Hello,

We sell accessories for game consoles, and our customers who play fighting games want a proper arcade fight stick: an eight-way ball-top lever for the left hand and eight action buttons for the right. It also needs start, home, four function keys, two two-way settings, one three-way setting and a status lamp, all out of reach of the striking hand. We expect to sell 50,000 a year.

It is played on a table or a lap. Please stay within 480 x 270 mm, 140 mm high overall, with the playing surface no more than 80 mm above the table. It may weigh 2.7 kg at most, yet mustn't slide on a table when the lever is pushed with 10 N. A direction should register below 4 N at the ball. Buttons should travel 2.5 to 3.5 mm and need less than 1 N.

Players are rough. Allow for 100 N sideways on the ball, 40 N on a button and 150 N of hands and forearms on the playing surface. They also swap parts, so it must take standard 30 mm and 24 mm arcade buttons, M6 ball tops, and levers that mount on four M4 screws at 40 x 84 mm. The artwork should be unbroken by screw heads.

The 3 m USB cable (Type-A plug, 5 V) must stow inside, reachable without tools, and must stand a 60 N tug. Whatever covers it should survive 20 N when open. Use is indoors, with dust and sweaty hands; storage is -20 to 50 °C.

We mould plastics, stamp sheet steel and assemble by hand. Our large press takes tools with two side slides at most. Factory cost should stay under 35 euros.

Regards,
Purchasing

---

**What the player does to it**

Two requirements pull against each other: the stick must stay put, and it must not be heavy. With rubber feet at a friction of about 0.6, resisting 10 N takes 10 / (0.6 x 9.81) = 1.7 kg. The ceiling is 2.7 kg, so I aim for about 2.2 kg.

The hardest load is 100 N on the ball. It acts far above the panel, so it reaches the lever's mounting as a bending moment. Button blows and forearms press straight down.

**Weight that also works**

An all-plastic housing would need ballast. I put the mass into two plates that the stick needs anyway. The control plate is 385 x 146 x 1.5 mm zinc-coated steel, about 0.58 kg after its holes. The bottom plate is 1.2 mm painted steel, about 0.84 kg. Without them roughly 1 kg would remain, and the stick would slide at about 6 N. Both are pierced and blanked from coil.

The rest of the structure is one ABS case, open below, with 2.5 mm walls. Separate grips and a separate cable box would make simpler tools, but they add moulds, screws and handwork. The cost aim decides for one moulding.

The grips overhang the side walls by about 24 mm and trap the tool there, so they use up both permitted slides. The other openings in the walls must be open downward: the doorway, the hinge slots and the slot for the cable's strain relief all run out at the lower edge, and the bottom plate closes the slots. The deck's ribs are 1.5 mm thick, 0.6 of the wall, to limit sink marks.

**A clean panel over a case that shrinks**

A red 0.5 mm PET film covers the control plate. Six standoffs are clinched flush into the plate, and M4 screws enter them from inside, so no heads show.

ABS shrinks more than steel. From 20 to -20 °C the difference over 385 mm is about 385 x 68e-6 x 40 = 1.05 mm. The steel has 1.1 mm at each end of its recess. The two middle screws centre it with 0.4 mm of play; the four outer ones have 0.8 mm, so the plate can slide.

The action buttons stand about 35.5 mm apart. Their 33 mm flanges then leave 2.5 mm between them, and the steel keeps 5.5 mm between holes.

**A lever that returns to one place**

A rubber bush would centre the lever cheaply, but its force starts from zero, so the lever would rest loosely. I use a preloaded coil spring under a flat-faced seat. The seat lies flat on the lever base and holds the shaft upright; tilting the shaft makes it rock on its 14 mm rim. At 1.3 N/mm and 7.5 mm of compression the spring gives about 10 N.

The shaft turns on an acetal pivot in a nylon socket. Below it, a 15 mm actuator stands 0.3 mm from four bought microswitches. At 8 degrees it presses a pin by about 2.2 mm; the switch trips at 1.2 mm and bottoms at 2.6 mm. A square gate stops the actuator there, before a switch takes the blow. Its corners allow about 11 degrees, so two neighbouring switches close for a diagonal. A round gate would give no corner to feel for.

With 100 N on the ball, the gate pushes back with 100 x 51.5 / 23 = about 225 N. The shaft's 6.4 mm stem sees 5,050 Nmm / 25.7 mm³ = about 200 MPa at its shoulder, roughly half the yield of drawn free-cutting steel.

The lever hangs from a steel bracket spot-welded under the control plate. Its feet sit 6.5 mm down, which leaves room above them for 5 mm weld nuts. The four M4 screws match the standard pattern.

The ball is solid and 35 mm across. A thermoplastic that thick would sink and cool slowly, so it is phenolic, pressed over a brass M6 insert. A loose 38 mm washer covers the lever hole as the shaft moves.

**Buttons pushed in, not bolted**

Threaded buttons would mean nine ring nuts to run on by hand. Instead, each ABS body has two sprung tabs with 45 degree ramps, which bear on the lower edge of the hole and draw the flange down.

A polycarbonate plunger slides in the body and presses a bought switch. Its stroke ends on the cup's floor after 3 mm. The switch stem, held 0.5 mm in at rest, still has 0.5 mm of its 4 mm left, so the switch doesn't take the blow.

**Keys kept away from the fight**

The start button stands on the control panel, beyond the action buttons and 24 mm from the nearest flange. The other controls sit in a strip behind the buttons, with 39 mm between the nearest key and button flange. The strip's face is sunk 2.2 mm. Four flat keys, a domed home key, three sliders and a lamp lens are trapped between an ABS panel and one circuit board. Two dowels on the panel line the board's slide switches up with the sliders. Surface-mounted switches avoid separate wiring for each key.

**Three metres of cable**

A spring reel would need moving contacts. A bay of roughly 165 x 47 x 60 mm takes the cable loosely: 3 m at 4 mm diameter is only 0.04 litres.

The door's hinge pins are moulded on and lie on the bottom plate, which saves a metal pin. It opens to 92 degrees, where two 18 mm arms meet the inner face of the case's rear wall. With 20 N on its edge each arm takes 20 x 55.7 / 18 / 2 = 31 N. A folded plastic spring latches it, and a notch lets the cable out with the door shut. The strain relief sits across a wall of the bay, so a tug goes into the case and not the solder joints.

**Putting it together**

1. Weld the nuts to the bracket, clinch the standoffs into the control plate, weld the bracket under it and bond the film.
2. Screw the panel into the case, then snap in button bodies, switches and plungers.
3. Build the lever separately, with silicone grease, and screw it to the bracket.
4. Lay in the function panel, keys, sliders and lens; add both boards and the wiring.
5. Fit shaft cover, washer and ball, holding the shaft by the slot in its lower end.
6. Lay in the door, screw on the bottom plate, fit the feet and test every input.

**Check against the brief**

- Size: met. About 431 x 242 mm, 126 mm to the top of the ball, playing surface at 70 mm.
- Mass: met. The parts add up to about 2.4 kg, a little over the 2.2 kg I aimed for.
- Sliding: 0.6 x 2.4 x 9.81 = 14 N against 10 N; to be tested, since the friction is assumed.
- Lever force: (10.9 x 7.9 + 1.41 x 17.6) / 51.5 = 2.2 N before friction in a diagonal, which presses two switches. I estimate 2.3 N greased and 3.5 N dry for a straight push; a dry diagonal may reach the 4 N limit and then needs a softer spring; to be tested.
- Buttons: 3 mm of travel, met. The switch needs 0.6 N; friction in the bore is to be tested.
- 100 N on the ball: the shaft holds a single push. For repeated ones its sharp shoulder needs a radius and a fatigue sum before release; the rest of the path, from the ball's insert to the bracket's welds, is to be tested.
- 40 N on a button and 150 N on the panel: to be tested.
- Standard parts, hidden screws: met, with 30 and 24 mm holes, an M6 thread, M4 nuts at 40 x 84 mm and no screw through the film.
- Controls out of reach: the strip's keys and sliders lie at least 39 mm clear of the action buttons; the start button, only 24 mm away, is to be tested with players.
- Cable stowage without tools: met, but the latch needs a fingernail in a 14 mm recess.
- USB: met. The bought cable is 3 m long with a Type-A plug, and both boards run on its 5 V.
- 60 N tug: to be tested.
- 20 N on the open door: to be tested. The nearest bottom screws are 50 mm in from the hinge, because a tall boss beside it couldn't be cored, so the plate will spring a little under the pins.
- Storage: to be tested. At -20 °C and fully off centre the steel and the film keep only 1.1 - 0.5 - 0.4 = 0.2 mm, before moulding tolerances. The film is cut to the steel's 385 mm, because at 386 mm it would overhang the steel by 0.5 mm and run 0.3 mm into the case. This leaves a visible seam of 1.1 mm at each end; whether the last 0.2 mm is enough is to be tested. The outer screws keep less: 0.8 - 0.38 - 0.4 = 0.02 mm in the panel and, even centred, 0.5 - 0.48 = 0.02 mm in the bottom plate. Their holes must grow.
- Dust and sweat: not shown. The control plate's cut edges and the weld nuts are bare steel and need a coating; buttons and sliders are to be tested in dust.
- Two slides on the large tool: met.
- Cost: not costed; it must be priced against the 35 euros before release. The single case, moulded hinge pins, push-in buttons and screws driven straight into plastic serve it.

Still open: nothing seals against spilt drinks, the steel plates aren't earthed and need a lead to the cable's screen, and the board has no licence chip for consoles that demand one, so Purchasing must name the consoles. The lamp lens has no designed play, so it may sit slightly loose or tight; it needs a gap.

design.py (build123d, millimetres) builds the pieces and their assembly, and ends with product, the parts list, where each made piece names the folder of its shop programs. Its other words: bodies: what moves as one, the first standing still; joins: how the copies of a body hold; joints: a tree, each at 0 in the pose drawn; after: joints that move first; holds_by: the pair that keeps a setting, or hand, or load; lifts_off: kept on by its weight, or free to be pulled out; stops: copies that meet at the end of a range; couples: gears, screws, belts and cables; followers: pushed along until they touch; springs: their two ends; cables: drawn only; order: each copy with the way it comes from, and how far; show: about six seconds of the product at work; seat: steadied by a rider; limbs: a latch, tab or flap that bends as part of its piece; carries: the load of its use; yearly: how many are made in a year; spec: the ratings, loads, sizes and flows of such a product. Part 1 of 2:

FILE: design.py
"""Wired arcade fight stick, standing with its rear (the cable door) toward -y."""
from math import atan2, copysign, cos, radians, sin, sqrt, tan

from build123d import *


# Case
WIDTH, TOP, FOOT_H, GRIP_T, EDGE_R, CORNER_R = 430, 70, 4, 6, 1.2, 3
REAR_HALF, CORNER = 183.5, 22  # where the corner chamfers start and how far forward they run
BODY_HALF = 190.5
DEPTH, CREST, SLOPE = 238, 199, 20  # the wrist rest slopes down from the crest
WALL, RIB, RIB_H, LIP = 2.5, 1.5, 8.5, 1.2
DRAFT, FINE, SHUT_OFF = 1.5, 0.5, 3  # draft outside, inside and where steel meets steel
GAP, PLATE_GAP = 0.3, 0.6  # seams round the door, and round panel and bottom plate
END_GAP = 0.5  # more at each end of the steel plates and the film, for the case's shrinkage and for frost
FRONT, FRONT_RIBS, POST_D, POST_STEP = 166, (-110, -30, 30, 110), 12, 15.5
OPENING = [(-180, 86), (-140, 71.5), (20, 71.5), (20, 58), (97, 58), (97, FRONT), (-125, FRONT), (-180, 122)]
POSTS = [(-175, 62), (-60, 62), (9, 52.5), (169, 52.5)] + [(x, 182) for x in (-175, -60, 60, 175)]  # two in line with the hinge pins
PANEL_SCREWS = [(x, y) for y in (62, 180) for x in (-140, 0, 140)]
FEET = [(x, y) for y in (32, 210) for x in (-160, 160)]
SEAT_RIBS = (32, 121, 210)  # on the side walls, under the ends of the bottom plate
BOTTOM_T, BOTTOM_HOLE, BOTTOM_R = 1.2, 4.5, 0.6
FLOOR = FOOT_H + BOTTOM_T
BOSS_D, PILOT = 6, 2.35  # for 2.9 mm tapping screws

# Control panel
PANEL_L, PANEL_W, PANEL_Y, PANEL_R = 386, 146, 120.5, 1
SHEET, FILM_T, FILM_CLEAR = 1.5, 0.5, 1.6  # the film's holes clear the buttons' tabs
DECK = TOP - FILM_T - SHEET
THREAD, CLEAR_M4, STANDOFF_D, STANDOFF_L, NUT_D, NUT_H = 4, 4.5, 7.1, 8, 9, 5  # M4 clinch standoffs and weld nuts
STANDOFF_END = DECK + SHEET - STANDOFF_L
SCREW_SEAT = STANDOFF_END - WALL
MIDDLE_PLAY, END_PLAY = 0.4, 0.8  # the middle screws centre the plate; the others let it slide
BUTTON_HOLE, START_HOLE, LEVER_HOLE = 30, 24, 24  # standard arcade panel holes
BUTTON_FLANGE, START_FLANGE, BUTTON_PITCH = 33, 28, 35.5
REAR_ROW = [(-6, 101)] + [(-39 - k * BUTTON_PITCH, 88) for k in range(3)]
BUTTONS = REAR_ROW + [(x + 6.5, y + 39.5) for x, y in REAR_ROW]
START, LEVER = (-162.5, 104), (58.5, 112)

# Buttons, z from the panel's face
FLANGE_H, CAP_H, CROWN = 3, 5.6, 0.9
STROKE, CUP_FLOOR, CUP_WALL, HOOK_Z = 3, -14, 1.5, -8.5
TAB_W, HOOK_W, SLIT = 6, 4.8, 1.2
SKIRT_Z, WINDOW_R = 2, 2.5  # where the slits and windows in the plunger's skirt end
TAB_PRELOAD, TAB_RAMP, TAB_BARB, CRUSH = 0.3, 0.5, 0.8, 0.05  # how far each stands beyond the panel's hole
GUIDE_PLAY, GUIDES = 0.13, (50, 130, 230, 310)
SWITCH_HOLE, STEM_TOP, TERMINAL_X, TERMINAL_Z = 11, -4, 2.5, -25
STEM_TRAVEL, STEM_PRELOAD = 4, 0.5  # the plunger at rest holds the stem this far in

# Door, about its hinge
DOOR_X, DOOR_L, DOOR_TOP, DOOR_T = 89, 161, 63.5, 2
NOTCH_D, NOTCH_Z, NOTCH_IN, CORNER_RECESS = 11, 24, 2.5, 3.5
LATCH_GAP, LATCH_W, LATCH_LOW, FINGER_H = 14, 10, 57.7, 3
LATCH_L, LATCH_T, LATCH_PRESS, CATCH_Y, BARB, PULL_LIP = 20, 2, 7.5, 4.5, 1.5, 1.2
KNUCKLE, PIN_D, PIN_OUT, HINGE_PLAY = 4, 4.5, 3, 0.1
DOOR_OPEN, ARM_L, JAMB = 92, 18, 2.5  # two arms swing up behind the jambs and stop the door
DOOR_STOPS, DOOR_RIB, DOOR_RIB_H, DOOR_BEAM_H = (-60, -25, 25, 60), 1.2, 5, 9.5
DOOR_RIB_LOW, DOOR_RIB_ROW, DOOR_RIB_PITCH = 4, 20, 28.5
BAY_Y, BAY_WALL, RELIEF_X, RELIEF_NECK, RELIEF_H = 50, 3.4, 150, 6.6, 11
HINGE_Z = FLOOR + HINGE_PLAY + PIN_D / 2
HINGE_Y = KNUCKLE - (TOP - HINGE_Z) * tan(radians(DRAFT))
DOOR_H = DOOR_TOP - GAP - HINGE_Z
DOOR_HALF = DOOR_L / 2 - GAP + DOOR_H * tan(radians(FINE))
LATCH_Z, LATCH_ROOT, HOOK_Y = LATCH_LOW - HINGE_Z, LATCH_L - KNUCKLE, CATCH_Y + 0.55 - KNUCKLE

# Function strip, z from the case's top
STRIP_AT, STRIP_L, STRIP_W, STRIP_DEEP = (-89, 28), 180, 27, 2.2
KEY_D, KEY_PITCH, KEY_Y, KEY_H, HOME_H = 12, 20, -2, 2.4, 1.9
KEYS = [(-5.5 + k * KEY_PITCH, KEY_Y) for k in range(5)]  # the last is the home key
SLIDERS = [(-78, -1, 2), (-57.5, 3.5, 4), (-37, 3.5, 2)]  # x, y and travel
KNOB_L, KNOB_W, LAMP, LAMP_D = 4.4, 3, (-19, KEY_Y), 2.8
STRIP_UNDER, STRIP_BOARD, TACT_H, KEY_STROKE, SWITCH_H, SLIDER_T = -3.7, -10.5, 5, 0.3, 3.5, 1.3
LENS_RIM = STRIP_BOARD + 1  # the lens is parted and gated here, clear of the board that its foot stands on
KEY_PLAY = 0.35  # keys and sliders rest on their switches, this far under the panel
KEY_FLANGE = STRIP_UNDER - KEY_PLAY
FORK_L, FORK_W, FUNNEL = 1.9, 2.1, 0.9  # the slider's socket for the switch's knob, and its lead-in
KEY_FOOT, SLIDER_FOOT = KEY_FLANGE - 1, KEY_FLANGE - SLIDER_T

# Boards
BOARD_T, BOARD_HOLE, BOARD_R = 1.6, 3.2, 2
FUNCTION_L, FUNCTION_W, FUNCTION_Y = 173, 49, 1.5
FUNCTION_HOLES = [(x, y) for y in (-19, 22) for x in (-65, 5, 65)]
DOWELS, DOWEL_D, DOWEL_HOLE = [(-78, 13.9), (-37, -13.9)], 2.4, 2.5  # they line the switches up with the sliders
RIBBON = (35, 20, 11, 2)  # header: x, y, pins and pitch
MAIN_AT, MAIN_L, MAIN_W, MAIN_Z = (142, 120), 60, 76, 55
MAIN_HOLES = [(x, y) for y in (-33, 33) for x in (-25, 25)]
HEADERS = {"usb": (-6, -31, 5, 2), "ribbon": (13, -21, 11, 2), "rear row": (0, 31, 10, 2),
           "front row": (-14, 21, 8, 2), "lever": (16, 21, 5, 2.5)}

# Lever, z from the centre of its pivot
BALL_D, BALL_Z, WASHER_D, WASHER_T, WASHER_PLAY = 35, 51.5, 38, 1, 0.15
BRACKET_W, BRACKET_L, BRACKET_SPAN, BRACKET_DROP, BEND_R = 56, 98, 60, 6.5, 1.5
MOUNT_W, MOUNT_L, MOUNT_HOLE, BASE_HOLE = 53, 95, 20, 3.2  # standard lever plate
MOUNT_SCREWS = [(x, y) for y in (-42, 42) for x in (-20, 20)]
BASE_SCREWS = [(21, 0), (0, 21), (-21, 0), (0, -21)]
BASE_W, BASE_TOP, PIVOT_R, PIVOT_TOP, ROCK_Z, TILT = 64, 1.5, 7, 1, -6.5, 8
SOCKET_R, HUB_BORE_R = PIVOT_R + 0.15, 5
PIVOT_Z = DECK - BRACKET_DROP - 2 * SHEET - BASE_TOP
SHAFT_D, BORE, STEM_D, SHAFT_END, SLOT_W, SLOT_DEEP = 8, 6.5, 6.4, -30, 1.5, 1.5
BALL_THREAD, THREAD_L, RELIEF_D, RELIEF_L, INSERT_D, INSERT_L = 6, 11, 4.6, 2, 9, 20  # M6 ball-top thread
SHOULDER = BALL_Z - 15
CLIP_Z, CLIP_D, CLIP_T, GROOVE_W = -26, 4, 0.7, 0.8  # DIN 6799 groove
SEAT_D, SEAT_T, SEAT_L, SLEEVE_D, SEAT_TRAVEL = 14, 1.5, 12.5, 8.8, 2  # the long sleeve keeps the seat from cocking
ACTUATOR_D, NECK_D = 15, 12
SPRING_D, SPRING_WIRE, SPRING_COILS, SPRING_FREE, SPRING_L = 11, 0.8, 3, 17.5, 10
SPRING_Z = ROCK_Z - SEAT_T - SPRING_L
MICRO_Z, MICRO_T, MICRO_GAP, MICRO_TRAVEL = -15.5, 10.3, 0.3, 2.6
MICRO_Y = ACTUATOR_D / 2 + MICRO_GAP + 2.8
PEG = (-2, MICRO_Y + 13.1)  # V-type microswitch: holes 22.2 x 10.3 apart, plunger 20.2 from the far one
FAR_PEG, BED_R = (PEG[0] + 22.2, PEG[1] - 10.3), 13.5
MICRO_TABS = [(33, MICRO_Y + 8), (22, MICRO_Y + 19)]  # tips of the NO and COM terminals
GATE_W, GATE_T, GATE_Z = 68, 2.5, MICRO_Z - MICRO_T / 2
GATE_POST, GATE_POST_D, GATE_SEAT, GATE_PILOT_Z = (27.5, 11), 7, 1, -12
QUARTERS = (0, 90, 180, 270)

CUT, KEEP, ASIDE = Mode.SUBTRACT, Mode.INTERSECT, Mode.PRIVATE


def lean(height, angle=FINE):
    return abs(height) * tan(radians(angle))


def pinwheel(x, y):
    return [tuple(Vector(x, y).rotate(Axis.Z, a))[:2] for a in QUARTERS]


def prism(points, z0, z1, taper=0, r=0, mode=Mode.ADD):
    """An outline with corners of radius r, extruded from z0 to z1 and narrowing on the way by taper."""
    with BuildSketch(Plane(origin=(0, 0, z0), x_dir=(1, 0, 0), z_dir=(0, 0, z1 - z0))) as outline:
        Polygon(*[(x, y if z1 > z0 else -y) for x, y in points], align=None)
        if r:
            fillet(outline.vertices(), r)
    return extrude(outline.sketch, abs(z1 - z0), taper=taper, mode=mode)


def rectangle(x, y, length, width):
    return [(x + i * length / 2, y + j * width / 2) for i, j in ((-1, -1), (1, -1), (1, 1), (-1, 1))]


def block(x, y, length, width, z0, z1, taper=0, r=0, mode=Mode.ADD):
    return prism(rectangle(x, y, length, width), z0, z1, taper, r, mode)


def section(plane, points):
    """A polygon on that plane; a third number rounds its corner."""
    with BuildSketch(plane) as sketch:
        Polygon(*[p[:2] for p in points], align=None)
        for u, v, r in (p for p in points if len(p) == 3):
            fillet(sketch.vertices().sort_by_distance((u, v))[0], r)
    return sketch.sketch


def across(points, length, mode=Mode.ADD):
    """A section (y, z), extruded along x."""
    return extrude(section(Plane.YZ, points), length / 2, both=True, mode=mode)


def turned(*points, mode=Mode.ADD):
    """A section (r, z), revolved about z."""
    return revolve(section(Plane.XZ, points), Axis.Z, mode=mode)


def rounds(places, d, z0, z1, taper=0, mode=Mode.ADD):
    """Bosses or holes that are d across at z0."""
    one = turned((0, z0), (d / 2, z0), (d / 2 - lean(z1 - z0, taper), z1), (0, z1), mode=ASIDE)
    with Locations(*places):
        add(one, mode=mode)


def domed(r0, z0, r1, z1, crown, edge=0, mode=Mode.ADD):
    """A round cap from z0 to z1 with a crowned top."""
    with BuildSketch(Plane.XZ) as sketch:
        with BuildLine():
            Polyline((0, z1 + crown), (0, z0), (r0, z0), (r1, z1))
            TangentArc((0, z1 + crown), (r1, z1), tangent=(1, 0))
        make_face()
        if edge:
            fillet(sketch.vertices().sort_by_distance((r1, z1))[0], edge)
    return revolve(sketch.sketch, Axis.Z, mode=mode)


def plan(half, inset):
    """The case's outline, inset from its top edge and cut off at x = +-half."""
    angle = atan2(CORNER, WIDTH / 2 - REAR_HALF)
    x = REAR_HALF - inset * tan(angle / 2)
    y = inset + (half - x) * tan(angle)
    right = [(x, inset), (half, y), (half, DEPTH - y), (x, DEPTH - inset)]
    return right + [(-x, y) for x, y in reversed(right)]


def sole(inset):
    """The outline of the case's lower edge, inset."""
    return plan(BODY_HALF + lean(TOP - FOOT_H) - inset, inset - lean(TOP - FOOT_H, DRAFT))


def under_roof(drop):
    """All that lies more than drop under the top and the wrist rest."""
    crest, far = CREST - lean(drop, SLOPE / 2), DEPTH + 30
    return across([(-30, -30), (far, -30), (far, TOP - drop - lean(far - crest, SLOPE)), (crest, TOP - drop), (-30, TOP - drop)],
                  WIDTH + 80, ASIDE)


def hull(inset, edge=0):
    """The case as one solid, inset, with its top edges rounded."""
    solid = prism(plan(WIDTH / 2 - inset, inset), TOP, FOOT_H, -DRAFT, CORNER_R, ASIDE) & under_roof(inset)
    return solid.solid().fillet(edge, [e for e in solid.edges() if e.bounding_box().min.Z > TOP / 2]) if edge else solid


def between_sides(inset):
    return block(0, DEPTH / 2, 2 * (BODY_HALF - inset), DEPTH + 100, TOP, -40, -FINE, mode=ASIDE)


def between_grips():
    """The grips' hollows begin just outside the foot of the side walls."""
    return block(0, DEPTH / 2, 2 * (BODY_HALF + lean(TOP)), DEPTH + 100, 0, TOP, mode=ASIDE)


def on_strip(places):
    return [(STRIP_AT[0] + x, STRIP_AT[1] + y) for x, y in places]


def on_panel(places):
    return [(x, y - PANEL_Y) for x, y in places]


def make_case():
    inside = hull(WALL / 2) & between_sides(WALL / 2)
    deck = block(0, PANEL_Y, PANEL_L + 2 * WALL, PANEL_W + 2 * WALL, TOP - WALL / 2, DECK - WALL, DRAFT, WALL, ASIDE)
    ribs = Part() + [block(x, FRONT + 50, RIB, 99, DECK, TOP / 2, FINE, mode=ASIDE) for x in FRONT_RIBS]
    ribs = (ribs & inside) - under_roof(TOP - DECK + RIB_H)
    seat_ribs = Part() + [block(x, y, 4 * WALL, 2.2, TOP, FLOOR, FINE, mode=ASIDE) for x in (-BODY_HALF, BODY_HALF) for y in SEAT_RIBS]
    bay_l = DOOR_L + 2 * JAMB - 2 * lean(TOP - WALL - DOOR_TOP)
    bay = (block(DOOR_X, 0, bay_l, 2 * BAY_Y, TOP - WALL, 0, -FINE, mode=ASIDE) & hull(WALL)) - deck
    bay_walls = block(DOOR_X, 0, bay_l + 2 * WALL, 2 * (BAY_Y + BAY_WALL), TOP - WALL + 1, FLOOR, FINE, mode=ASIDE)
    main_bosses = [(MAIN_AT[0] + x, MAIN_AT[1] + y) for x, y in MAIN_HOLES]
    post = turned((0, DECK), (POST_D / 2, DECK), (POST_D / 2 - 0.5, POST_STEP + 1.5), (3.8, POST_STEP - 1.5), (3.7, FLOOR), (0, FLOOR), mode=ASIDE)
    post_bore = turned((0, DECK), (4.3, DECK), (3.8, POST_STEP + 2.5), (1.3, POST_STEP), (1.4, FLOOR), (0, FLOOR), mode=ASIDE)
    with BuildPart() as case:
        # Shell, with hollow grips over the side walls
        add(hull(0, EDGE_R))
        add(hull(WALL, EDGE_R / 2) - (between_grips() - between_sides(WALL)), mode=CUT)
        add(under_roof(GRIP_T) - between_sides(0), mode=CUT)
        add(seat_ribs & inside)
        # Deck under the control panel, with its ribs and opening
        add(deck)
        with BuildSketch(Plane.XY.offset(DECK - 1)):
            Polygon(*OPENING, align=None)
            offset(amount=RIB, kind=Kind.INTERSECTION)
        extrude(amount=1 - RIB_H, taper=FINE)
        add(ribs)
        prism(OPENING, DECK, DECK - RIB_H - 1, -FINE, mode=CUT)
        # Cable bay, with a slot for the strain relief
        add(bay_walls & inside)
        add(bay, mode=CUT)
        block(RELIEF_X, BAY_Y + 1, RELIEF_NECK + 0.2, 8, FLOOR + (RELIEF_H + RELIEF_NECK) / 2 + 0.1, 0, -FINE, mode=CUT)
        # Recess for the control panel
        block(0, PANEL_Y, PANEL_L + 2 * PLATE_GAP, PANEL_W + 2 * PLATE_GAP, DECK, TOP + 1, -DRAFT, PANEL_R + PLATE_GAP, CUT)
        # Doorway, door stops, catch, finger recess and hinge slots
        block(DOOR_X, 0, DOOR_L, 2 * WALL, DOOR_TOP, 0, -FINE, mode=CUT)
        for x in DOOR_STOPS:
            block(DOOR_X + x, DOOR_T + 2.8, RIB, 6, TOP - WALL, DOOR_TOP - 3, FINE)
        block(DOOR_X, CATCH_Y - 1.5, LATCH_GAP + 2 * RIB, 3, TOP - WALL, DOOR_TOP, FINE)
        block(DOOR_X, 0, LATCH_GAP, 2 * WALL, DOOR_TOP + FINGER_H, DOOR_TOP - 1, -FINE, mode=CUT)
        block(DOOR_X, HINGE_Y, 2 * (DOOR_HALF + JAMB + PIN_OUT + 2 * GAP), PIN_D + 2 * HINGE_PLAY, HINGE_Z + PIN_D / 2 + 2 * HINGE_PLAY, 0, -FINE, mode=CUT)
        # Window for the function panel, and rebate for the bottom plate
        block(*STRIP_AT, STRIP_L, STRIP_W, TOP - WALL, TOP + 1, -DRAFT, 0.8, CUT)
        prism(sole(LIP), FLOOR, 0, mode=CUT)
        # Tubular posts and screw bosses
        with Locations(*POSTS):
            add(post)
            add(post_bore, mode=CUT)
        rounds(PANEL_SCREWS, POST_D, DECK - 1, SCREW_SEAT, DRAFT)
        for x, y in PANEL_SCREWS:
            play = END_PLAY if x else MIDDLE_PLAY
            rounds([(x, y)], THREAD + 2 * play, DECK, 0, mode=CUT)
            rounds([(x, y)], STANDOFF_D + 2 * play, STANDOFF_END, DECK, -FINE, CUT)
        for places, z in ((on_strip(FUNCTION_HOLES), TOP + STRIP_BOARD), (main_bosses, MAIN_Z)):
            rounds(places, BOSS_D, DECK - 0.2, z, FINE)
            rounds(places, PILOT, z, DECK, FINE, CUT)
    return case.part


def latch_flanks():
    """The latch's width, drafted toward the inside of the door."""
    back, end = DOOR_T - KNUCKLE, LATCH_ROOT + 3
    right = [(LATCH_W / 2, -KNUCKLE - 1), (LATCH_W / 2, back), (LATCH_W / 2 - lean(end - back, SHUT_OFF), end)]
    return prism(right + [(-x, y) for x, y in reversed(right)], 0, DOOR_H + 30, mode=ASIDE)

def make_door():
    face, back, top = -KNUCKLE, DOOR_T - KNUCKLE, DOOR_L / 2 - GAP
    root, fold, tab, barb = LATCH_ROOT, LATCH_ROOT + LATCH_T, LATCH_Z + 3, DOOR_H + GAP + BARB
    inside = Plane.XZ.offset(-back).reverse()
    leg, dip = lambda y: LATCH_Z + 1.2 + LATCH_T + (root - y) / 10, tab + 1.2
    latch = across([(back, LATCH_Z - LATCH_T - 0.3), (fold, LATCH_Z - LATCH_T + 0.1, 1.5), (fold, leg(fold), 1.5),
                    (HOOK_Y + 6.5, leg(HOOK_Y + 6.5)), (HOOK_Y + 0.9, barb), (HOOK_Y + 0.3, barb), (HOOK_Y - 0.3, dip),
                    (face + 1.3, dip), (face + 1.2, dip + PULL_LIP), (face, dip + PULL_LIP, 0.4), (face, tab),
                    (root, LATCH_Z + 1.2, 0.4), (root, LATCH_Z + 0.2, 0.4), (back, LATCH_Z)], LATCH_GAP, ASIDE) & latch_flanks()
    # The tip of each arm meets the back of its jamb at DOOR_OPEN
    tip = (KNUCKLE - WALL + ARM_L * cos(radians(DOOR_OPEN))) / sin(radians(DOOR_OPEN))
    under, rib, outer, slant = 0.1 - PIN_D / 2, 2.5 * DOOR_RIB_PITCH, DOOR_HALF + JAMB, lean(ARM_L - back)
    arm_plan = [(rib, back), (DOOR_HALF - 0.1, back), (DOOR_HALF - 0.1, 0), (outer, 0), (outer - slant, ARM_L), (rib, ARM_L)]
    arm_side = [(back, under), (ARM_L, under + lean(ARM_L - back, DRAFT)), (ARM_L, tip)]
    arm = across(arm_side + [(back, tip + slant)], 2 * DOOR_L, ASIDE) & prism(arm_plan, face, KNUCKLE, mode=ASIDE)
    gusset_plan = [(rib - 0.7, back), (rib + 0.7, back), (rib + 0.7 - slant, ARM_L), (rib - 0.7 + slant, ARM_L)]
    gusset_top = DOOR_RIB_LOW + 2 * DOOR_RIB_ROW
    gusset = across(arm_side + [(back + DOOR_RIB_H, gusset_top), (back, gusset_top)], 2 * DOOR_L, ASIDE)
    gusset &= prism(gusset_plan, face, DOOR_H, mode=ASIDE)
    cheek = block(DOOR_HALF - 0.1 - CORNER_RECESS / 2, back / 2, CORNER_RECESS, -back, 0, DOOR_RIB_LOW, mode=ASIDE)
    pin = Pos(DOOR_HALF - CORNER_RECESS) * Rot(0, 90, 0) * Solid.make_cylinder(PIN_D / 2, CORNER_RECESS + JAMB + PIN_OUT)
    with BuildPart() as door:
        # Skin, rolled round the hinge between the corner recesses
        with BuildSketch(Plane.XZ.offset(KNUCKLE)) as outline:
            Polygon((-DOOR_HALF, 0), (DOOR_HALF, 0), (top, DOOR_H), (-top, DOOR_H), align=None)
            fillet(outline.vertices().group_by(Axis.Y)[-1], 0.8)
            with Locations((-DOOR_HALF, NOTCH_Z - HINGE_Z)):
                SlotCenterToCenter(2 * NOTCH_IN, NOTCH_D, mode=CUT)
            with Locations((0, LATCH_Z)):
                Rectangle(LATCH_GAP, 10, align=(Align.CENTER, Align.MIN), mode=CUT)
        extrude(amount=-DOOR_T)
        with BuildSketch(Plane.YZ):
            Circle(KNUCKLE)
            Circle(-back, mode=CUT)
            Rectangle(KNUCKLE, KNUCKLE, align=Align.MAX, mode=KEEP)
        extrude(amount=DOOR_HALF - CORNER_RECESS, both=True)
        # Hinge pins and stop arms
        add([pin, cheek, arm, gusset])
        mirror([pin, cheek, arm, gusset], Plane.YZ)
        # Stiffening ribs; two deep ones bridge the free edge from arm to arm
        with BuildSketch(inside):
            with Locations((0, -DOOR_RIB_LOW - DOOR_RIB_ROW)):
                with GridLocations(0, DOOR_RIB_ROW, 1, 3):
                    Rectangle(2 * DOOR_HALF - 2, DOOR_RIB)
                with GridLocations(DOOR_RIB_PITCH, 0, 4, 1):
                    Rectangle(DOOR_RIB, 2 * DOOR_RIB_ROW)
        extrude(amount=DOOR_RIB_H, taper=FINE)
        with BuildSketch(inside):
            with Locations((0, -DOOR_RIB_LOW), (0, -DOOR_RIB_LOW - 4)):
                Rectangle(2 * DOOR_HALF - 2, DOOR_RIB)
        extrude(amount=DOOR_BEAM_H, taper=FINE)
        add(latch)  # a folded spring with a ramped hook, and a lip for the fingernail
    return door.part


def bottom_outline():
    """Notched for the door's roll; the hinge pins lie on the plate beside the notch."""
    corners = [(x - copysign(END_GAP, x), y) for x, y in sole(LIP + PLATE_GAP)]
    half, y, notch = DOOR_HALF + PLATE_GAP + END_GAP, corners[0][1], HINGE_Y + KNUCKLE
    return corners + [(DOOR_X - half, y), (DOOR_X - half, notch), (DOOR_X + half, notch), (DOOR_X + half, y)]


def make_bottom_plate():
    with BuildPart() as plate:
        prism(bottom_outline(), 0, BOTTOM_T, r=BOTTOM_R)
        rounds(POSTS, BOTTOM_HOLE, 0, BOTTOM_T, mode=CUT)
    return plate.part


PANEL_HOLES = [(on_panel(BUTTONS), BUTTON_HOLE), (on_panel([START]), START_HOLE), (on_panel([LEVER]), LEVER_HOLE)]


def panel(length, thickness, wider=0):
    block(0, 0, length, PANEL_W, 0, thickness, r=PANEL_R)
    for places, d in PANEL_HOLES:
        rounds(places, d + wider, 0, thickness, mode=CUT)


def make_control_plate():
    with BuildPart() as plate:
        panel(PANEL_L - 2 * END_GAP, SHEET)
        rounds(on_panel(PANEL_SCREWS), STANDOFF_D, 0, SHEET, mode=CUT)
    return plate.part


def make_film():
    with BuildPart() as film:
        panel(PANEL_L - 2 * END_GAP, FILM_T, FILM_CLEAR)
    return film.part


def make_lever_bracket():
    leg, end, low, outer = BRACKET_SPAN / 2, BRACKET_L / 2, -BRACKET_DROP, BEND_R + SHEET
    half = [(leg, 0, outer), (leg, low, BEND_R), (end, low), (end, low - SHEET), (leg - SHEET, low - SHEET, outer), (leg - SHEET, -SHEET, BEND_R)]
    with BuildPart() as bracket:
        across(half + [(-y, *rest) for y, *rest in reversed(half)], BRACKET_W)
        block(0, 0, BRACKET_W, BRACKET_L, 1, low - 2, r=CORNER_R, mode=KEEP)
        rounds([(0, 0)], LEVER_HOLE + 2, 0, -SHEET, mode=CUT)
        rounds(MOUNT_SCREWS, CLEAR_M4, low, low - SHEET, mode=CUT)
    return bracket.part


MOUNT_HOLES = [([(0, 0)], MOUNT_HOLE), (MOUNT_SCREWS, CLEAR_M4), (BASE_SCREWS, BASE_HOLE)]


def make_mounting_plate():
    with BuildPart() as plate:
        block(0, 0, MOUNT_W, MOUNT_L, 0, SHEET, r=CORNER_R)
        for places, d in MOUNT_HOLES:
            rounds(places, d, 0, SHEET, mode=CUT)
    return plate.part


def make_lever_base():
    under, bed = BASE_TOP - 2.2, MICRO_Z + MICRO_T / 2
    posts, end = pinwheel(*GATE_POST), GATE_Z - GATE_SEAT
    rise = sqrt(SOCKET_R**2 - HUB_BORE_R**2) - sqrt(PIVOT_R**2 - HUB_BORE_R**2)
    with BuildPart() as base:
        block(0, 0, BASE_W, BASE_W, BASE_TOP, bed, FINE, 5)
        block(0, 0, BASE_W - 4, BASE_W - 4, under, bed, -FINE, 3, CUT)
        # Hub: a socket that carries the pivot low down, so that it can't wedge, and the flat on which the spring seat rocks
        rounds([(0, 0)], 18.6, under, ROCK_Z, FINE)
        with Locations((0, 0, rise)):
            Sphere(SOCKET_R, mode=CUT)
        turned((0, BASE_TOP), (SOCKET_R + 0.4, BASE_TOP), (SOCKET_R, rise), (HUB_BORE_R, rise), (HUB_BORE_R, ROCK_Z), (0, ROCK_Z), mode=CUT)
        # Bed and pegs of the microswitches; the peg behind the plunger locates, the far one has play
        turned((BED_R - 0.8, under), (BED_R + 0.8, under), (BED_R + 0.7, bed), (BED_R - 0.7, bed))
        for peg, d in ((PEG, 3.05), (FAR_PEG, 2.9)):
            rounds(pinwheel(*peg), d + 2 * lean(under - bed), under, bed - 7, FINE)
        rounds(BASE_SCREWS, BOSS_D, under, bed, FINE)
        rounds(BASE_SCREWS, PILOT, BASE_TOP, bed, FINE, CUT)
        # Tubular posts, which sit in the gate and take the hand's force from it
        rounds(posts, GATE_POST_D, end, under, -FINE)
        rounds(posts, PILOT, end, GATE_PILOT_Z, FINE, CUT)
        rounds(posts, 4, BASE_TOP, GATE_PILOT_Z, FINE, CUT)
    return base.part


def make_pivot():
    with BuildPart() as pivot:
        Sphere(PIVOT_R)
        block(0, 0, 20, 20, PIVOT_TOP, ROCK_Z + 0.7, mode=KEEP)
        block(PIVOT_R, 0, 0.6, PIVOT_R, PIVOT_TOP, ROCK_Z, mode=CUT)  # a flat keeps the gate's scar off the socket
        rounds([(0, 0)], BORE, PIVOT_TOP, ROCK_Z, mode=CUT)
    return pivot.part


def make_shaft():
    stem, neck, top = STEM_D / 2, RELIEF_D / 2, SHOULDER + THREAD_L
    with BuildPart() as shaft:
        turned((0, SHAFT_END), (stem - 0.4, SHAFT_END), (stem, SHAFT_END + 0.4), (stem, CLIP_Z - GROOVE_W), (CLIP_D / 2, CLIP_Z - GROOVE_W),
               (CLIP_D / 2, CLIP_Z), (stem, CLIP_Z), (stem, PIVOT_TOP), (SHAFT_D / 2, PIVOT_TOP), (SHAFT_D / 2, SHOULDER), (neck, SHOULDER),
               (neck, SHOULDER + RELIEF_L), (BALL_THREAD / 2, SHOULDER + RELIEF_L), (BALL_THREAD / 2, top - 0.7), (neck, top), (0, top))
        block(0, 0, SHAFT_D, SLOT_W, SHAFT_END, SHAFT_END + SLOT_DEEP, mode=CUT)  # for a screwdriver
    return shaft.part


def make_spring_seat():
    with BuildPart() as seat:
        turned((BORE / 2, 0), (SEAT_D / 2, 0), (SEAT_D / 2, -SEAT_T), (SLEEVE_D / 2, -SEAT_T),
               (SLEEVE_D / 2 - lean(SEAT_L), -SEAT_L), (BORE / 2, -SEAT_L))
    return seat.part


def make_spring():
    with BuildPart() as spring:
        rounds([(0, 0)], SPRING_D, 0, SPRING_L)
        rounds([(0, 0)], SPRING_D - 2 * SPRING_WIRE, 0, SPRING_L, mode=CUT)
    return spring.part


def make_actuator():
    rim, shoulder, end = SPRING_Z + 6.5, SPRING_Z - 1.8, CLIP_Z - GROOVE_W + CLIP_T
    r, neck, cup = ACTUATOR_D / 2, NECK_D / 2, SPRING_D / 2 + 0.25
    well, floor = SLEEVE_D / 2 + 0.15, ROCK_Z - SEAT_L - SEAT_TRAVEL  # takes the end of the seat's sleeve
    with BuildPart() as actuator:
        turned((cup + 0.1, rim), (r + 0.04, rim), (r - 0.04, shoulder), (neck, shoulder, 0.4), (neck - 0.06, end),
               (BORE / 2, end), (BORE / 2, floor), (well - 0.05, floor), (well, SPRING_Z), (cup, SPRING_Z, 0.2))
    return actuator.part


def make_gate():
    window = 2 * (NECK_D / 2 / cos(radians(TILT)) + lean(GATE_Z, TILT))
    with BuildPart() as gate:
        block(0, 0, GATE_W, GATE_W, 0, -GATE_T - 2.5, FINE, 4)
        block(0, 0, GATE_W - 4, GATE_W - 4, -GATE_T, -GATE_T - 2.5, -FINE, 2, CUT)
        block(0, 0, window, window, 0, -GATE_T, -TILT, NECK_D / 2, CUT)
        rounds(pinwheel(*GATE_POST), GATE_POST_D + 0.2, 0, -GATE_SEAT, mode=CUT)
        rounds(pinwheel(*GATE_POST), BASE_HOLE, 0, -GATE_T, mode=CUT)
    return gate.part


def make_shaft_cover():
    top, bore = SHOULDER - 0.3, SHAFT_D / 2 + 0.1
    with BuildPart() as cover:
        turned((bore + lean(top), PIVOT_TOP), (6, PIVOT_TOP), (5.5, 27.5), (5.05, 33), (5, top), (bore, top))
    return cover.part


def make_dust_washer():
    with BuildPart() as washer:
        rounds([(0, 0)], WASHER_D, 0, WASHER_T)
        chamfer(washer.edges().sort_by(Axis.Z)[-1], 0.3)
        rounds([(0, 0)], 12.3, 0, WASHER_T, mode=CUT)
    return washer.part


def make_ball():
    seat = SHOULDER - BALL_Z
    with BuildPart() as ball:
        Sphere(BALL_D / 2)
        rounds([(0, 0)], 10.6, seat, -BALL_D / 2, -DRAFT, CUT)
        rounds([(0, 0)], INSERT_D, seat, seat + INSERT_L, mode=CUT)
    return ball.part


def make_ball_insert():
    with BuildPart() as insert:
        rounds([(0, 0)], INSERT_D, 0, INSERT_L)
        rounds([(0, 0)], BALL_THREAD, 0, INSERT_L - 4, mode=CUT)
    return insert.part


def cup_bore(hole):
    r = hole / 2 - CUP_WALL
    return turned((0, CUP_FLOOR), (r, CUP_FLOOR), (r + lean(FLANGE_H - CUP_FLOOR), FLANGE_H), (0, FLANGE_H), mode=ASIDE)


def button_body(hole, flange):
    r, under, plate = hole / 2, CUP_FLOOR - CUP_WALL, DECK - TOP
    # A 45 degree ramp stays sprung against the edge of the hole and draws the flange down; the flat beyond it is the catch
    head, catch = plate + TAB_PRELOAD + 0.3, plate + TAB_PRELOAD - TAB_RAMP
    barbs = turned((r - 0.5, head), (r - 0.3, head), (r + TAB_RAMP, catch), (r + TAB_BARB, catch), (r + TAB_BARB, catch - 0.6), (r - 0.5, catch - 7), mode=ASIDE)
    barbs &= block(0, 0, 2 * hole, TAB_W, 0, under, mode=ASIDE)
    slits = block(0, 0, 2 * hole, TAB_W + 2 * SLIT, head + SLIT, CUP_FLOOR + 0.5, mode=ASIDE)
    slits -= turned((0, head), (r - 0.3, head), (r, head - 0.3), (r, under), (0, under), mode=ASIDE) & block(0, 0, 2 * hole, TAB_W, 0, under, mode=ASIDE)
    rib = turned((r - 0.5, 0), (r + CRUSH, 0), (r + CRUSH, plate), (r - 0.5, plate - 5), mode=ASIDE) & block(r, 0, r, 0.8, 0, under, mode=ASIDE)
    with BuildPart() as body:
        with BuildSketch(Plane.XZ):
            with BuildLine():
                Polyline((r - 0.8, FLANGE_H), (0, FLANGE_H), (0, under), (r - 0.25, under), (r - 0.1, 0), (flange / 2, 0), (flange / 2, 0.6))
                RadiusArc((flange / 2, 0.6), (r - 0.8, FLANGE_H), -5)
            make_face()
        revolve(axis=Axis.Z)
        add(cup_bore(hole), mode=CUT)
        add(slits, mode=CUT)  # two sprung tabs catch under the plate
        add(barbs)
        add([rib.rotate(Axis.Z, a) for a in GUIDES])  # crush ribs centre the body and keep it from turning
        for side in (-1, 1):  # slots for the plunger's hooks
            block(0, side * r, HOOK_W + 0.6, 2 * CUP_WALL + 1, HOOK_Z, under, -FINE, mode=CUT)
        block(0, 0, SWITCH_HOLE, SWITCH_HOLE, CUP_FLOOR, under, mode=CUT)
    return body.part


def plunger_outside(hole):
    r = hole / 2 - CUP_WALL - 0.2
    return domed(r, CUP_FLOOR + STROKE, r - lean(CAP_H - CUP_FLOOR - STROKE), CAP_H, CROWN, 0.7, ASIDE)


def guide_wedges(hole):
    """The flanks of the plunger's four guide ribs, which end just inside the body's mouth."""
    return [block(hole / 2, 0, 6, 3, CUP_FLOOR, FLANGE_H - 0.3, SHUT_OFF, mode=ASIDE).rotate(Axis.Z, a) for a in GUIDES]


def plunger(hole):
    r, end = hole / 2 - CUP_WALL - 0.2, CUP_FLOOR + STROKE
    hooks = turned((r - 0.6, HOOK_Z), (r + 0.75, HOOK_Z), (r + 0.75, HOOK_Z - 0.5), (r - 0.1, end), (r - 0.6, end), mode=ASIDE)
    hooks &= block(0, 0, HOOK_W - 0.4, 2 * hole, 0, end, mode=ASIDE)
    crest = hole / 2 - CUP_WALL + lean(STROKE) - GUIDE_PLAY
    guide = turned((0, end), (crest, end), (crest + lean(FLANGE_H - end), FLANGE_H), (0, FLANGE_H), mode=ASIDE)
    window = [(TAB_W / 2 + 1 + lean(SKIRT_Z - end), end), (TAB_W / 2 + 1, SKIRT_Z, WINDOW_R)]
    with BuildPart() as cap:
        add(plunger_outside(hole))
        add([guide & wedge for wedge in guide_wedges(hole)])  # their crests lie parallel to the body's bore
        domed(r - 1.15, end, r - 1.3, CAP_H - 1.4, CROWN, mode=CUT)
        add(hooks)
        for side in (-1, 1):
            block(side * (HOOK_W + SLIT) / 2, 0, SLIT, 2 * hole, SKIRT_Z, end, -FINE, mode=CUT)  # frees the hooks
        across(window + [(-y, *rest) for y, *rest in reversed(window)], 2 * hole, CUT)  # room for the body's tabs
        turned((1.2, CAP_H), (2.5, CAP_H), (2.4, STEM_TOP), (1.3, STEM_TOP))  # presses the switch
    return cap.part


def make_button_body():
    return button_body(BUTTON_HOLE, BUTTON_FLANGE)


def make_start_body():
    return button_body(START_HOLE, START_FLANGE)


def make_button_plunger():
    return plunger(BUTTON_HOLE)


def make_start_plunger():
    return plunger(START_HOLE)


def make_function_panel():
    with BuildPart() as tray:
        block(0, 0, STRIP_L - 0.4, STRIP_W - 0.4, -WALL, 0, DRAFT, 0.6)
        block(0, 0, STRIP_L + 3.6, STRIP_W + 3.6, -WALL, STRIP_BOARD, FINE, 2)
        block(0, 0, STRIP_L + 1, STRIP_W + 1, STRIP_UNDER, STRIP_BOARD, -FINE, 0.7, CUT)
        block(0, 0, STRIP_L - 3.2, STRIP_W - 3.2, -STRIP_DEEP, 0, -5, 0.5, CUT)
        rounds(KEYS, KEY_D + 0.4, 0, STRIP_UNDER, mode=CUT)
        rounds([LAMP], LAMP_D + 0.2, 0, STRIP_UNDER, mode=CUT)
        for x, y, travel in SLIDERS:
            block(x, y, KNOB_L + travel, KNOB_W + 0.4, 0, STRIP_UNDER, r=0.3, mode=CUT)  # its ends stop the slider at the switch's detents
        rounds(DOWELS, DOWEL_D, STRIP_BOARD - BOARD_T - 1, STRIP_UNDER, -FINE)
        rounds(DOWELS, DOWEL_D, STRIP_BOARD - BOARD_T - 1, STRIP_BOARD - BOARD_T - 2.5, 25)
    return tray.part


def key_flange():
    rounds([(0, 0)], KEY_D + 2, KEY_FLANGE, KEY_FOOT)


def key_pin(top):
    rounds([(0, 0)], 1.8, top - 0.5, STRIP_BOARD + TACT_H, FINE)  # presses the switch


def make_key():
    top = KEY_H - STRIP_DEEP
    with BuildPart() as key:
        rounds([(0, 0)], KEY_D, KEY_FLANGE, top, FINE)
        fillet(key.edges().sort_by(Axis.Z)[-1], 0.6)
        key_flange()
        rounds([(0, 0)], KEY_D - 2.6, top - 1.5, KEY_FOOT, -FINE, CUT)
        key_pin(top)
    return key.part


def make_home_key():
    rim = 0.2 - STRIP_DEEP
    with BuildPart() as key:
        domed(KEY_D / 2, KEY_FLANGE, KEY_D / 2, rim, HOME_H)
        key_flange()
        domed(KEY_D / 2 - 1.3, KEY_FOOT, KEY_D / 2 - 1.3, rim - 0.9, HOME_H - 0.6, mode=CUT)
        key_pin(rim + HOME_H)
    return key.part


def make_slider():
    plate, knob, foot = KEY_FLANGE, 0.2 - STRIP_DEEP, STRIP_BOARD + SWITCH_H
    with BuildPart() as slider:
        block(0, 0, 14, 6, plate, SLIDER_FOOT, r=0.5)
        block(0, 0, KNOB_L, KNOB_W, plate, knob, r=0.3)
        for side in (-1, 1):  # grip ridges
            block(side * (KNOB_L / 2 - 0.8), 0, 1.4, KNOB_W - 0.2, knob, knob + 0.7, 10)
        block(0, 0, 5.4, 5.6, SLIDER_FOOT, foot, r=0.5)
        block(0, 0, FORK_L, FORK_W, plate, foot, mode=CUT)  # takes the switch's knob
        block(0, 0, FORK_L, FORK_W, foot + FUNNEL, foot, -42, mode=CUT)
    return slider.part

def make_lamp_lens():
    r = LAMP_D / 2
    with BuildPart() as lens:
        turned((0, 0.1 - STRIP_DEEP), (r, 0.1 - STRIP_DEEP), (r, STRIP_UNDER), (2.1, STRIP_UNDER), (2.6, LENS_RIM),
               (2.5, STRIP_BOARD), (1.4, STRIP_BOARD), (1.3, STRIP_BOARD + 2), (0, STRIP_BOARD + 2))
    return lens.part


def make_function_board():
    with BuildPart() as board:
        block(0, FUNCTION_Y, FUNCTION_L, FUNCTION_W, 0, BOARD_T, r=BOARD_R)
        rounds(FUNCTION_HOLES, BOARD_HOLE, 0, BOARD_T, mode=CUT)
        rounds(DOWELS, DOWEL_HOLE, 0, BOARD_T, mode=CUT)
    return board.part


def make_main_board():
    with BuildPart() as board:
        block(0, 0, MAIN_L, MAIN_W, 0, BOARD_T, r=BOARD_R)
        rounds(MAIN_HOLES, BOARD_HOLE, 0, BOARD_T, mode=CUT)
    return board.part


# Bought parts


def make_button_switch():
    w, catch = SWITCH_HOLE - 0.2, CUP_FLOOR - CUP_WALL - 0.15
    with BuildPart() as switch:
        block(0, 0, w, w, CUP_FLOOR + 6, TERMINAL_Z + 6)
        block(0, 0, w + 1.5, w + 1.5, CUP_FLOOR, CUP_FLOOR + 1, r=1)
        rounds([(0, 0)], 4.1, CUP_FLOOR + 6, CUP_FLOOR + 0.5, mode=CUT)
        for side in (-1, 1):  # snap latches and 2.8 mm terminals
            across([(side * y, z) for y, z in ((w / 2, catch), (w / 2 + 0.45, catch), (w / 2, catch - 2.5))], 4)
            block(side * TERMINAL_X, 0, 0.5, 2.8, TERMINAL_Z + 6, TERMINAL_Z)
    return switch.part


def make_button_stem():
    with BuildPart() as stem:
        rounds([(0, 0)], 4, STEM_TOP, STEM_TOP - 6)
    return stem.part


def make_microswitch():
    t, (no, com) = MICRO_T / 2, MICRO_TABS
    with BuildPart() as switch:
        block((PEG[0] + FAR_PEG[0]) / 2, (PEG[1] + FAR_PEG[1]) / 2, 27.8, 15.9, -t, t, r=2)
        rounds([PEG, FAR_PEG], 3.1, -t, t, mode=CUT)
        block(0, MICRO_Y + 2.3, 2.9, 4.6, -2.15, 2.15, mode=CUT)
        block(no[0] - 5.5, no[1], 11, 0.5, -2.4, 2.4)
        block(com[0] - 5, com[1], 10, 0.5, -2.4, 2.4)
        block(com[0] - 9.75, com[1] - 2, 0.5, 4, -2.4, 2.4)
    return switch.part


def make_microswitch_pin():
    with BuildPart() as pin:
        block(0, MICRO_Y - 0.4, 2.8, 4.8, -2.1, 2.1, r=0.6)
    return pin.part


def make_tact_switch():
    with BuildPart() as switch:
        block(0, 0, 6, 6, 0, SWITCH_H)
        for y in (-2.25, 2.25):
            block(0, y, 9, 0.7, 0, 0.3)
        rounds([(0, 0)], 3.6, SWITCH_H, 2.5 - KEY_STROKE, mode=CUT)
    return switch.part


def make_tact_stem():
    with BuildPart() as stem:
        rounds([(0, 0)], 3.5, 2.5, TACT_H)
    return stem.part


def make_slide_switch(travel):
    with BuildPart() as switch:
        block(0, 0, 5 + 2 * travel, 3.6, 0, SWITCH_H)
        block(0, 0, 7 + 2 * travel, 2, 0, 0.3)  # solder tabs of the frame
        block(0, 0, 1.5 + travel, 1.6, SWITCH_H, 1.5, mode=CUT)
    return switch.part


def make_switch_knob():
    with BuildPart() as knob:
        block(0, 0, 1.5, 1.5, 1.5, SWITCH_H + 2)
    return knob.part


def make_strain_relief():
    with BuildPart() as relief:  # along z, with its neck in the bay's wall
        block(0, 0, RELIEF_H, RELIEF_H, -3.5, 3.5, r=1)
        block(0, 0, RELIEF_H, RELIEF_H, -1.4, 1.4, mode=CUT)
        block(0, 0, RELIEF_NECK, RELIEF_NECK, -1.4, 1.4)
        rounds([(0, 0)], 8, 3.5, 16, 5)
    return relief.part


def make_usb_plug():
    with BuildPart() as plug:  # USB Type-A shell, 12 x 4.5
        block(0, 0, 24, 16, 0, 8, r=2)
        block(-18, 0, 12, 12, 1.75, 6.25)
    return plug.part


def make_ferrite():
    with BuildPart() as core:
        turned((0, -12), (7, -12, 2), (7, 12, 2), (0, 12))
    return core.part


def make_screw(d, length, head_d, head_h, point):
    with BuildPart() as screw:
        turned((0, head_h), (0.33 * head_d, head_h), (head_d / 2, head_h / 2), (head_d / 2, 0), (d / 2, 0),
               (d / 2, point - length), (max(d / 2 - point, 0.3), -length), (0, -length))
        for length, width in ((0.8 * d, 0.2 * d), (0.2 * d, 0.8 * d)):
            block(0, 0, length, width, head_h, head_h / 2, mode=CUT)
    return screw.part


def make_nut(d, length):
    with BuildPart() as nut:
        turned((THREAD / 2, 0), (d / 2, 0), (d / 2, length), (THREAD / 2, length))
    return nut.part


def make_e_clip():
    with BuildPart() as clip:
        turned((CLIP_D / 2, 0), (4.5, 0), (4.5, CLIP_T), (CLIP_D / 2, CLIP_T))
        block(4, 0, 8, 3.4, 0, CLIP_T, mode=CUT)
    return clip.part


def make_foot():
    with BuildPart() as foot:
        turned((0, 0), (12.5, 0), (10.5, -FOOT_H), (0, -FOOT_H))
    return foot.part


# Places
UNDER = Rot(180, 0, 0)
AT_LEVER, AT_STRIP = Pos(*LEVER, PIVOT_Z), Pos(*STRIP_AT, TOP)
AT_SWITCHES = AT_STRIP * Pos(0, 0, STRIP_BOARD)
AT_FUNCTION, AT_MAIN = AT_SWITCHES * Pos(0, 0, -BOARD_T), Pos(*MAIN_AT, MAIN_Z) * Rot(0, 180, 0)
AT_DOOR = Pos(DOOR_X, HINGE_Y, HINGE_Z) * Rot(-DRAFT, 0, 0)
AT_BUTTONS = [Pos(x, y, TOP) for x, y in BUTTONS + [START]]
AT_MICROS = [AT_LEVER * Pos(0, 0, MICRO_Z) * Rot(0, 0, a) for a in QUARTERS]
AT_RELIEF = Pos(RELIEF_X, BAY_Y + BAY_WALL / 2, FLOOR + RELIEF_H / 2) * Rot(90, 0, 0)
AT_FERRITE, AT_PLUG = Pos(RELIEF_X, 74, FLOOR + 7) * Rot(90, 0, 0), Pos(85, 33, FLOOR)

if __name__ == "__main__":
    body, cap, switch, stem = make_button_body(), make_button_plunger(), make_button_switch(), make_button_stem()
    micro, micro_pin, tact, tact_stem = make_microswitch(), make_microswitch_pin(), make_tact_switch(), make_tact_stem()
    flat_key, slider, two_way, knob, foot = make_key(), make_slider(), make_slide_switch(2), make_switch_knob(), make_foot()
    m4, standoff, weld_nut = make_screw(THREAD, 8, 8, 3.1, 0.5), make_nut(STANDOFF_D, STANDOFF_L), make_nut(NUT_D, NUT_H)
    small, large = make_screw(2.9, 9.5, 5.5, 2.4, 2.3), make_screw(3.5, 9.5, 6.6, 2.9, 2.8)
    assembly = Compound(children=[
        Pos(0, 0, 0) * make_case(),  # Case-1
        AT_DOOR * make_door(),  # Door-1
        Pos(0, 0, FOOT_H) * make_bottom_plate(),  # Bottom plate-1
        *[Pos(x, y, FOOT_H) * UNDER * large for x, y in POSTS],  # Bottom screw
        *[Pos(x, y, FOOT_H) * foot for x, y in FEET],  # Foot
        Pos(0, PANEL_Y, DECK) * make_control_plate(),  # Control plate-1
        Pos(0, PANEL_Y, DECK + SHEET) * make_film(),  # Film-1
        Pos(*LEVER, DECK) * make_lever_bracket(),  # Lever bracket-1
        *[Pos(*LEVER, DECK - BRACKET_DROP) * Pos(x, y) * weld_nut for x, y in MOUNT_SCREWS],  # Weld nut
        *[Pos(x, y, DECK + SHEET) * UNDER * standoff for x, y in PANEL_SCREWS],  # Standoff
        *[Pos(x, y, SCREW_SEAT) * UNDER * m4 for x, y in PANEL_SCREWS],  # Panel screw
        AT_LEVER * Pos(0, 0, BASE_TOP) * make_mounting_plate(),  # Mounting plate-1
        *[AT_LEVER * Pos(x, y, BASE_TOP) * UNDER * m4 for x, y in MOUNT_SCREWS],  # Lever screw
        AT_LEVER * make_lever_base(),  # Lever base-1
        *[AT_LEVER * Pos(x, y, BASE_TOP + SHEET) * small for x, y in BASE_SCREWS],  # Base screw
        AT_LEVER * make_pivot(),  # Pivot-1
        AT_LEVER * make_shaft(),  # Shaft-1
        AT_LEVER * Pos(0, 0, ROCK_Z) * make_spring_seat(),  # Spring seat-1
        AT_LEVER * Pos(0, 0, SPRING_Z) * make_spring(),  # Spring-1
        AT_LEVER * make_actuator(),  # Actuator-1
        AT_LEVER * Pos(0, 0, CLIP_Z - GROOVE_W) * make_e_clip(),  # E-clip-1
        *[place * micro for place in AT_MICROS],  # Microswitch
        *[place * micro_pin for place in AT_MICROS],  # Microswitch pin
        AT_LEVER * Pos(0, 0, GATE_Z) * make_gate(),  # Gate-1
        *[AT_LEVER * Pos(x, y, GATE_Z - GATE_T) * UNDER * small for x, y in pinwheel(*GATE_POST)],  # Gate screw
        AT_LEVER * make_shaft_cover(),  # Shaft cover-1
        Pos(*LEVER, TOP + WASHER_PLAY) * make_dust_washer(),  # Dust washer-1
        AT_LEVER * Pos(0, 0, BALL_Z) * make_ball(),  # Ball-1
        AT_LEVER * Pos(0, 0, SHOULDER) * make_ball_insert(),  # Ball insert-1
        *[place * body for place in AT_BUTTONS[:-1]],  # Button body
        *[place * cap for place in AT_BUTTONS[:-1]],  # Button plunger
        AT_BUTTONS[-1] * make_start_body(),  # Start body-1
        AT_BUTTONS[-1] * make_start_plunger(),  # Start plunger-1
        *[place * switch for place in AT_BUTTONS],  # Button switch
        *[place * stem for place in AT_BUTTONS],  # Button stem
        AT_STRIP * make_function_panel(),  # Function panel-1
        *[AT_STRIP * Pos(x, y) * flat_key for x, y in KEYS[:-1]],  # Key
        AT_STRIP * Pos(*KEYS[-1]) * make_home_key(),  # Home key-1
        *[AT_STRIP * Pos(x + travel / 2, y) * slider for x, y, travel in SLIDERS],  # Slider
        AT_STRIP * Pos(*LAMP) * make_lamp_lens(),  # Lamp lens-1
        AT_FUNCTION * make_function_board(),  # Function board-1
        *[AT_SWITCHES * Pos(x, y) * tact for x, y in KEYS],  # Tact switch
        *[AT_SWITCHES * Pos(x, y) * tact_stem for x, y in KEYS],  # Tact stem
        *[AT_SWITCHES * Pos(x, y) * two_way for x, y, _ in SLIDERS[::2]],  # Two-way switch
        *[AT_SWITCHES * Pos(x + travel / 2, y) * knob for x, y, travel in SLIDERS[::2]],  # Two-way knob
        *[AT_SWITCHES * Pos(x, y) * make_slide_switch(travel) for x, y, travel in SLIDERS[1:2]],  # Three-way switch
        *[AT_SWITCHES * Pos(x + travel / 2, y) * knob for x, y, travel in SLIDERS[1:2]],  # Three-way knob
        *[AT_FUNCTION * Pos(x, y) * UNDER * small for x, y in FUNCTION_HOLES],  # Function screw
        AT_MAIN * make_main_board(),  # Main board-1
        *[AT_MAIN * Pos(x, y, BOARD_T) * small for x, y in MAIN_HOLES],  # Main screw
        AT_RELIEF * make_strain_relief(),  # Strain relief-1
        AT_FERRITE * make_ferrite(),  # Ferrite-1
        AT_PLUG * make_usb_plug(),  # USB plug-1
    ])


def point(place, *at):
    return list((place * Pos(*at)).position)


def pins(header):
    x, y, count, pitch = header
    return [(x + (k - (count - 1) / 2) * pitch, y) for k in range(count)]


def copies(name, count):
    return [f"{name}-{k + 1}" for k in range(count)]


def made(name, material, finish):
    return {name: {"folder": name.lower().replace(" ", "_"), "material": material, "finish": finish}}


def unit(fixed, moving, name, finish):
    return {fixed: {"bought": name, "material": "PA6", "finish": "black plastic"}, moving: {"bought": name, "material": "PA6", "finish": finish}}


def slide(name, on, at, axis, travel, start=0, **more):
    return {"name": name, "type": "slide", "on": on, "moves": name, "at": at, "axis": axis, "range": [start, travel], **more}


def put(names, way, travel=70):
    return {"put": names if isinstance(names, list) else [names], "from": way, "travel": travel}


def wire(colour, d, *through):
    return {"d": d, "finish": f"{colour} plastic", "through": [["frame", at, way] for at, way in through]}


UP, DOWN, X, MINUS_X, Y, MINUS_Y = [0, 0, 1], [0, 0, -1], [1, 0, 0], [-1, 0, 0], [0, 1, 0], [0, -1, 0]
BLACK, STEEL, ACETAL = "#141414 plastic", "galvanised steel DX51D", "acetal (POM)"
bodies, plungers = copies("Button body", 8) + ["Start body-1"], copies("Button plunger", 8) + ["Start plunger-1"]
keys = copies("Key", 4) + ["Home key-1"]
slide_switches = [("Two-way switch-1", "Two-way knob-1"), ("Three-way switch-1", "Three-way knob-1"), ("Two-way switch-2", "Two-way knob-2")]
pad = {name: [point(AT_MAIN, x, y, BOARD_T) for x, y in pins(header)] for name, header in HEADERS.items()}
outward = [list(Vector(X).rotate(Axis.Z, a)) for a in QUARTERS]
signal, common = [[(point(place, x, y), point(place, GATE_W / 2 + 8, y, -13)) for place in AT_MICROS] for x, y in MICRO_TABS]  # tip, and past the gate

product = {
    "name": "Arcade fight stick",
    "yearly": 50000,
    "pieces": {
        **made("Case", "ABS", BLACK), **made("Door", "ABS", "#181a1a plastic"), **made("Bottom plate", "steel DC01", "black paint"),
        **made("Control plate", STEEL, "zinc steel"), **made("Lever bracket", STEEL, "zinc steel"), **made("Mounting plate", STEEL, "zinc steel"),
        **made("Film", "PET", "#a82632 plastic"), **made("Lever base", "PA6", BLACK), **made("Pivot", ACETAL, "white plastic"),
        **made("Shaft", "free-cutting steel 11SMnPb30", "nickel"), **made("Spring seat", ACETAL, "white plastic"),
        **made("Spring", "spring steel", "steel"), **made("Actuator", "PA6", BLACK), **made("Gate", ACETAL, BLACK),
        **made("Shaft cover", "ABS", BLACK), **made("Dust washer", "ABS", BLACK), **made("Ball", "bakelite", "#0a0a0a plastic"),
        **made("Button body", "ABS", BLACK), **made("Button plunger", "PC", BLACK),
        **made("Start body", "ABS", "#ece6dc plastic"), **made("Start plunger", "PC", "#ece6dc plastic"),
        **made("Function panel", "ABS", BLACK), **made("Key", "ABS", BLACK), **made("Home key", "ABS", BLACK), **made("Slider", "ABS", BLACK),
        **made("Lamp lens", "PC", "clear"), **made("Function board", "FR4", "green plastic"), **made("Main board", "FR4", "green plastic"),
        **unit("Button switch", "Button stem", "snap-in arcade button switch, sprung, 0.6 N, 4 mm travel, 2.8 mm terminals", "white plastic"),
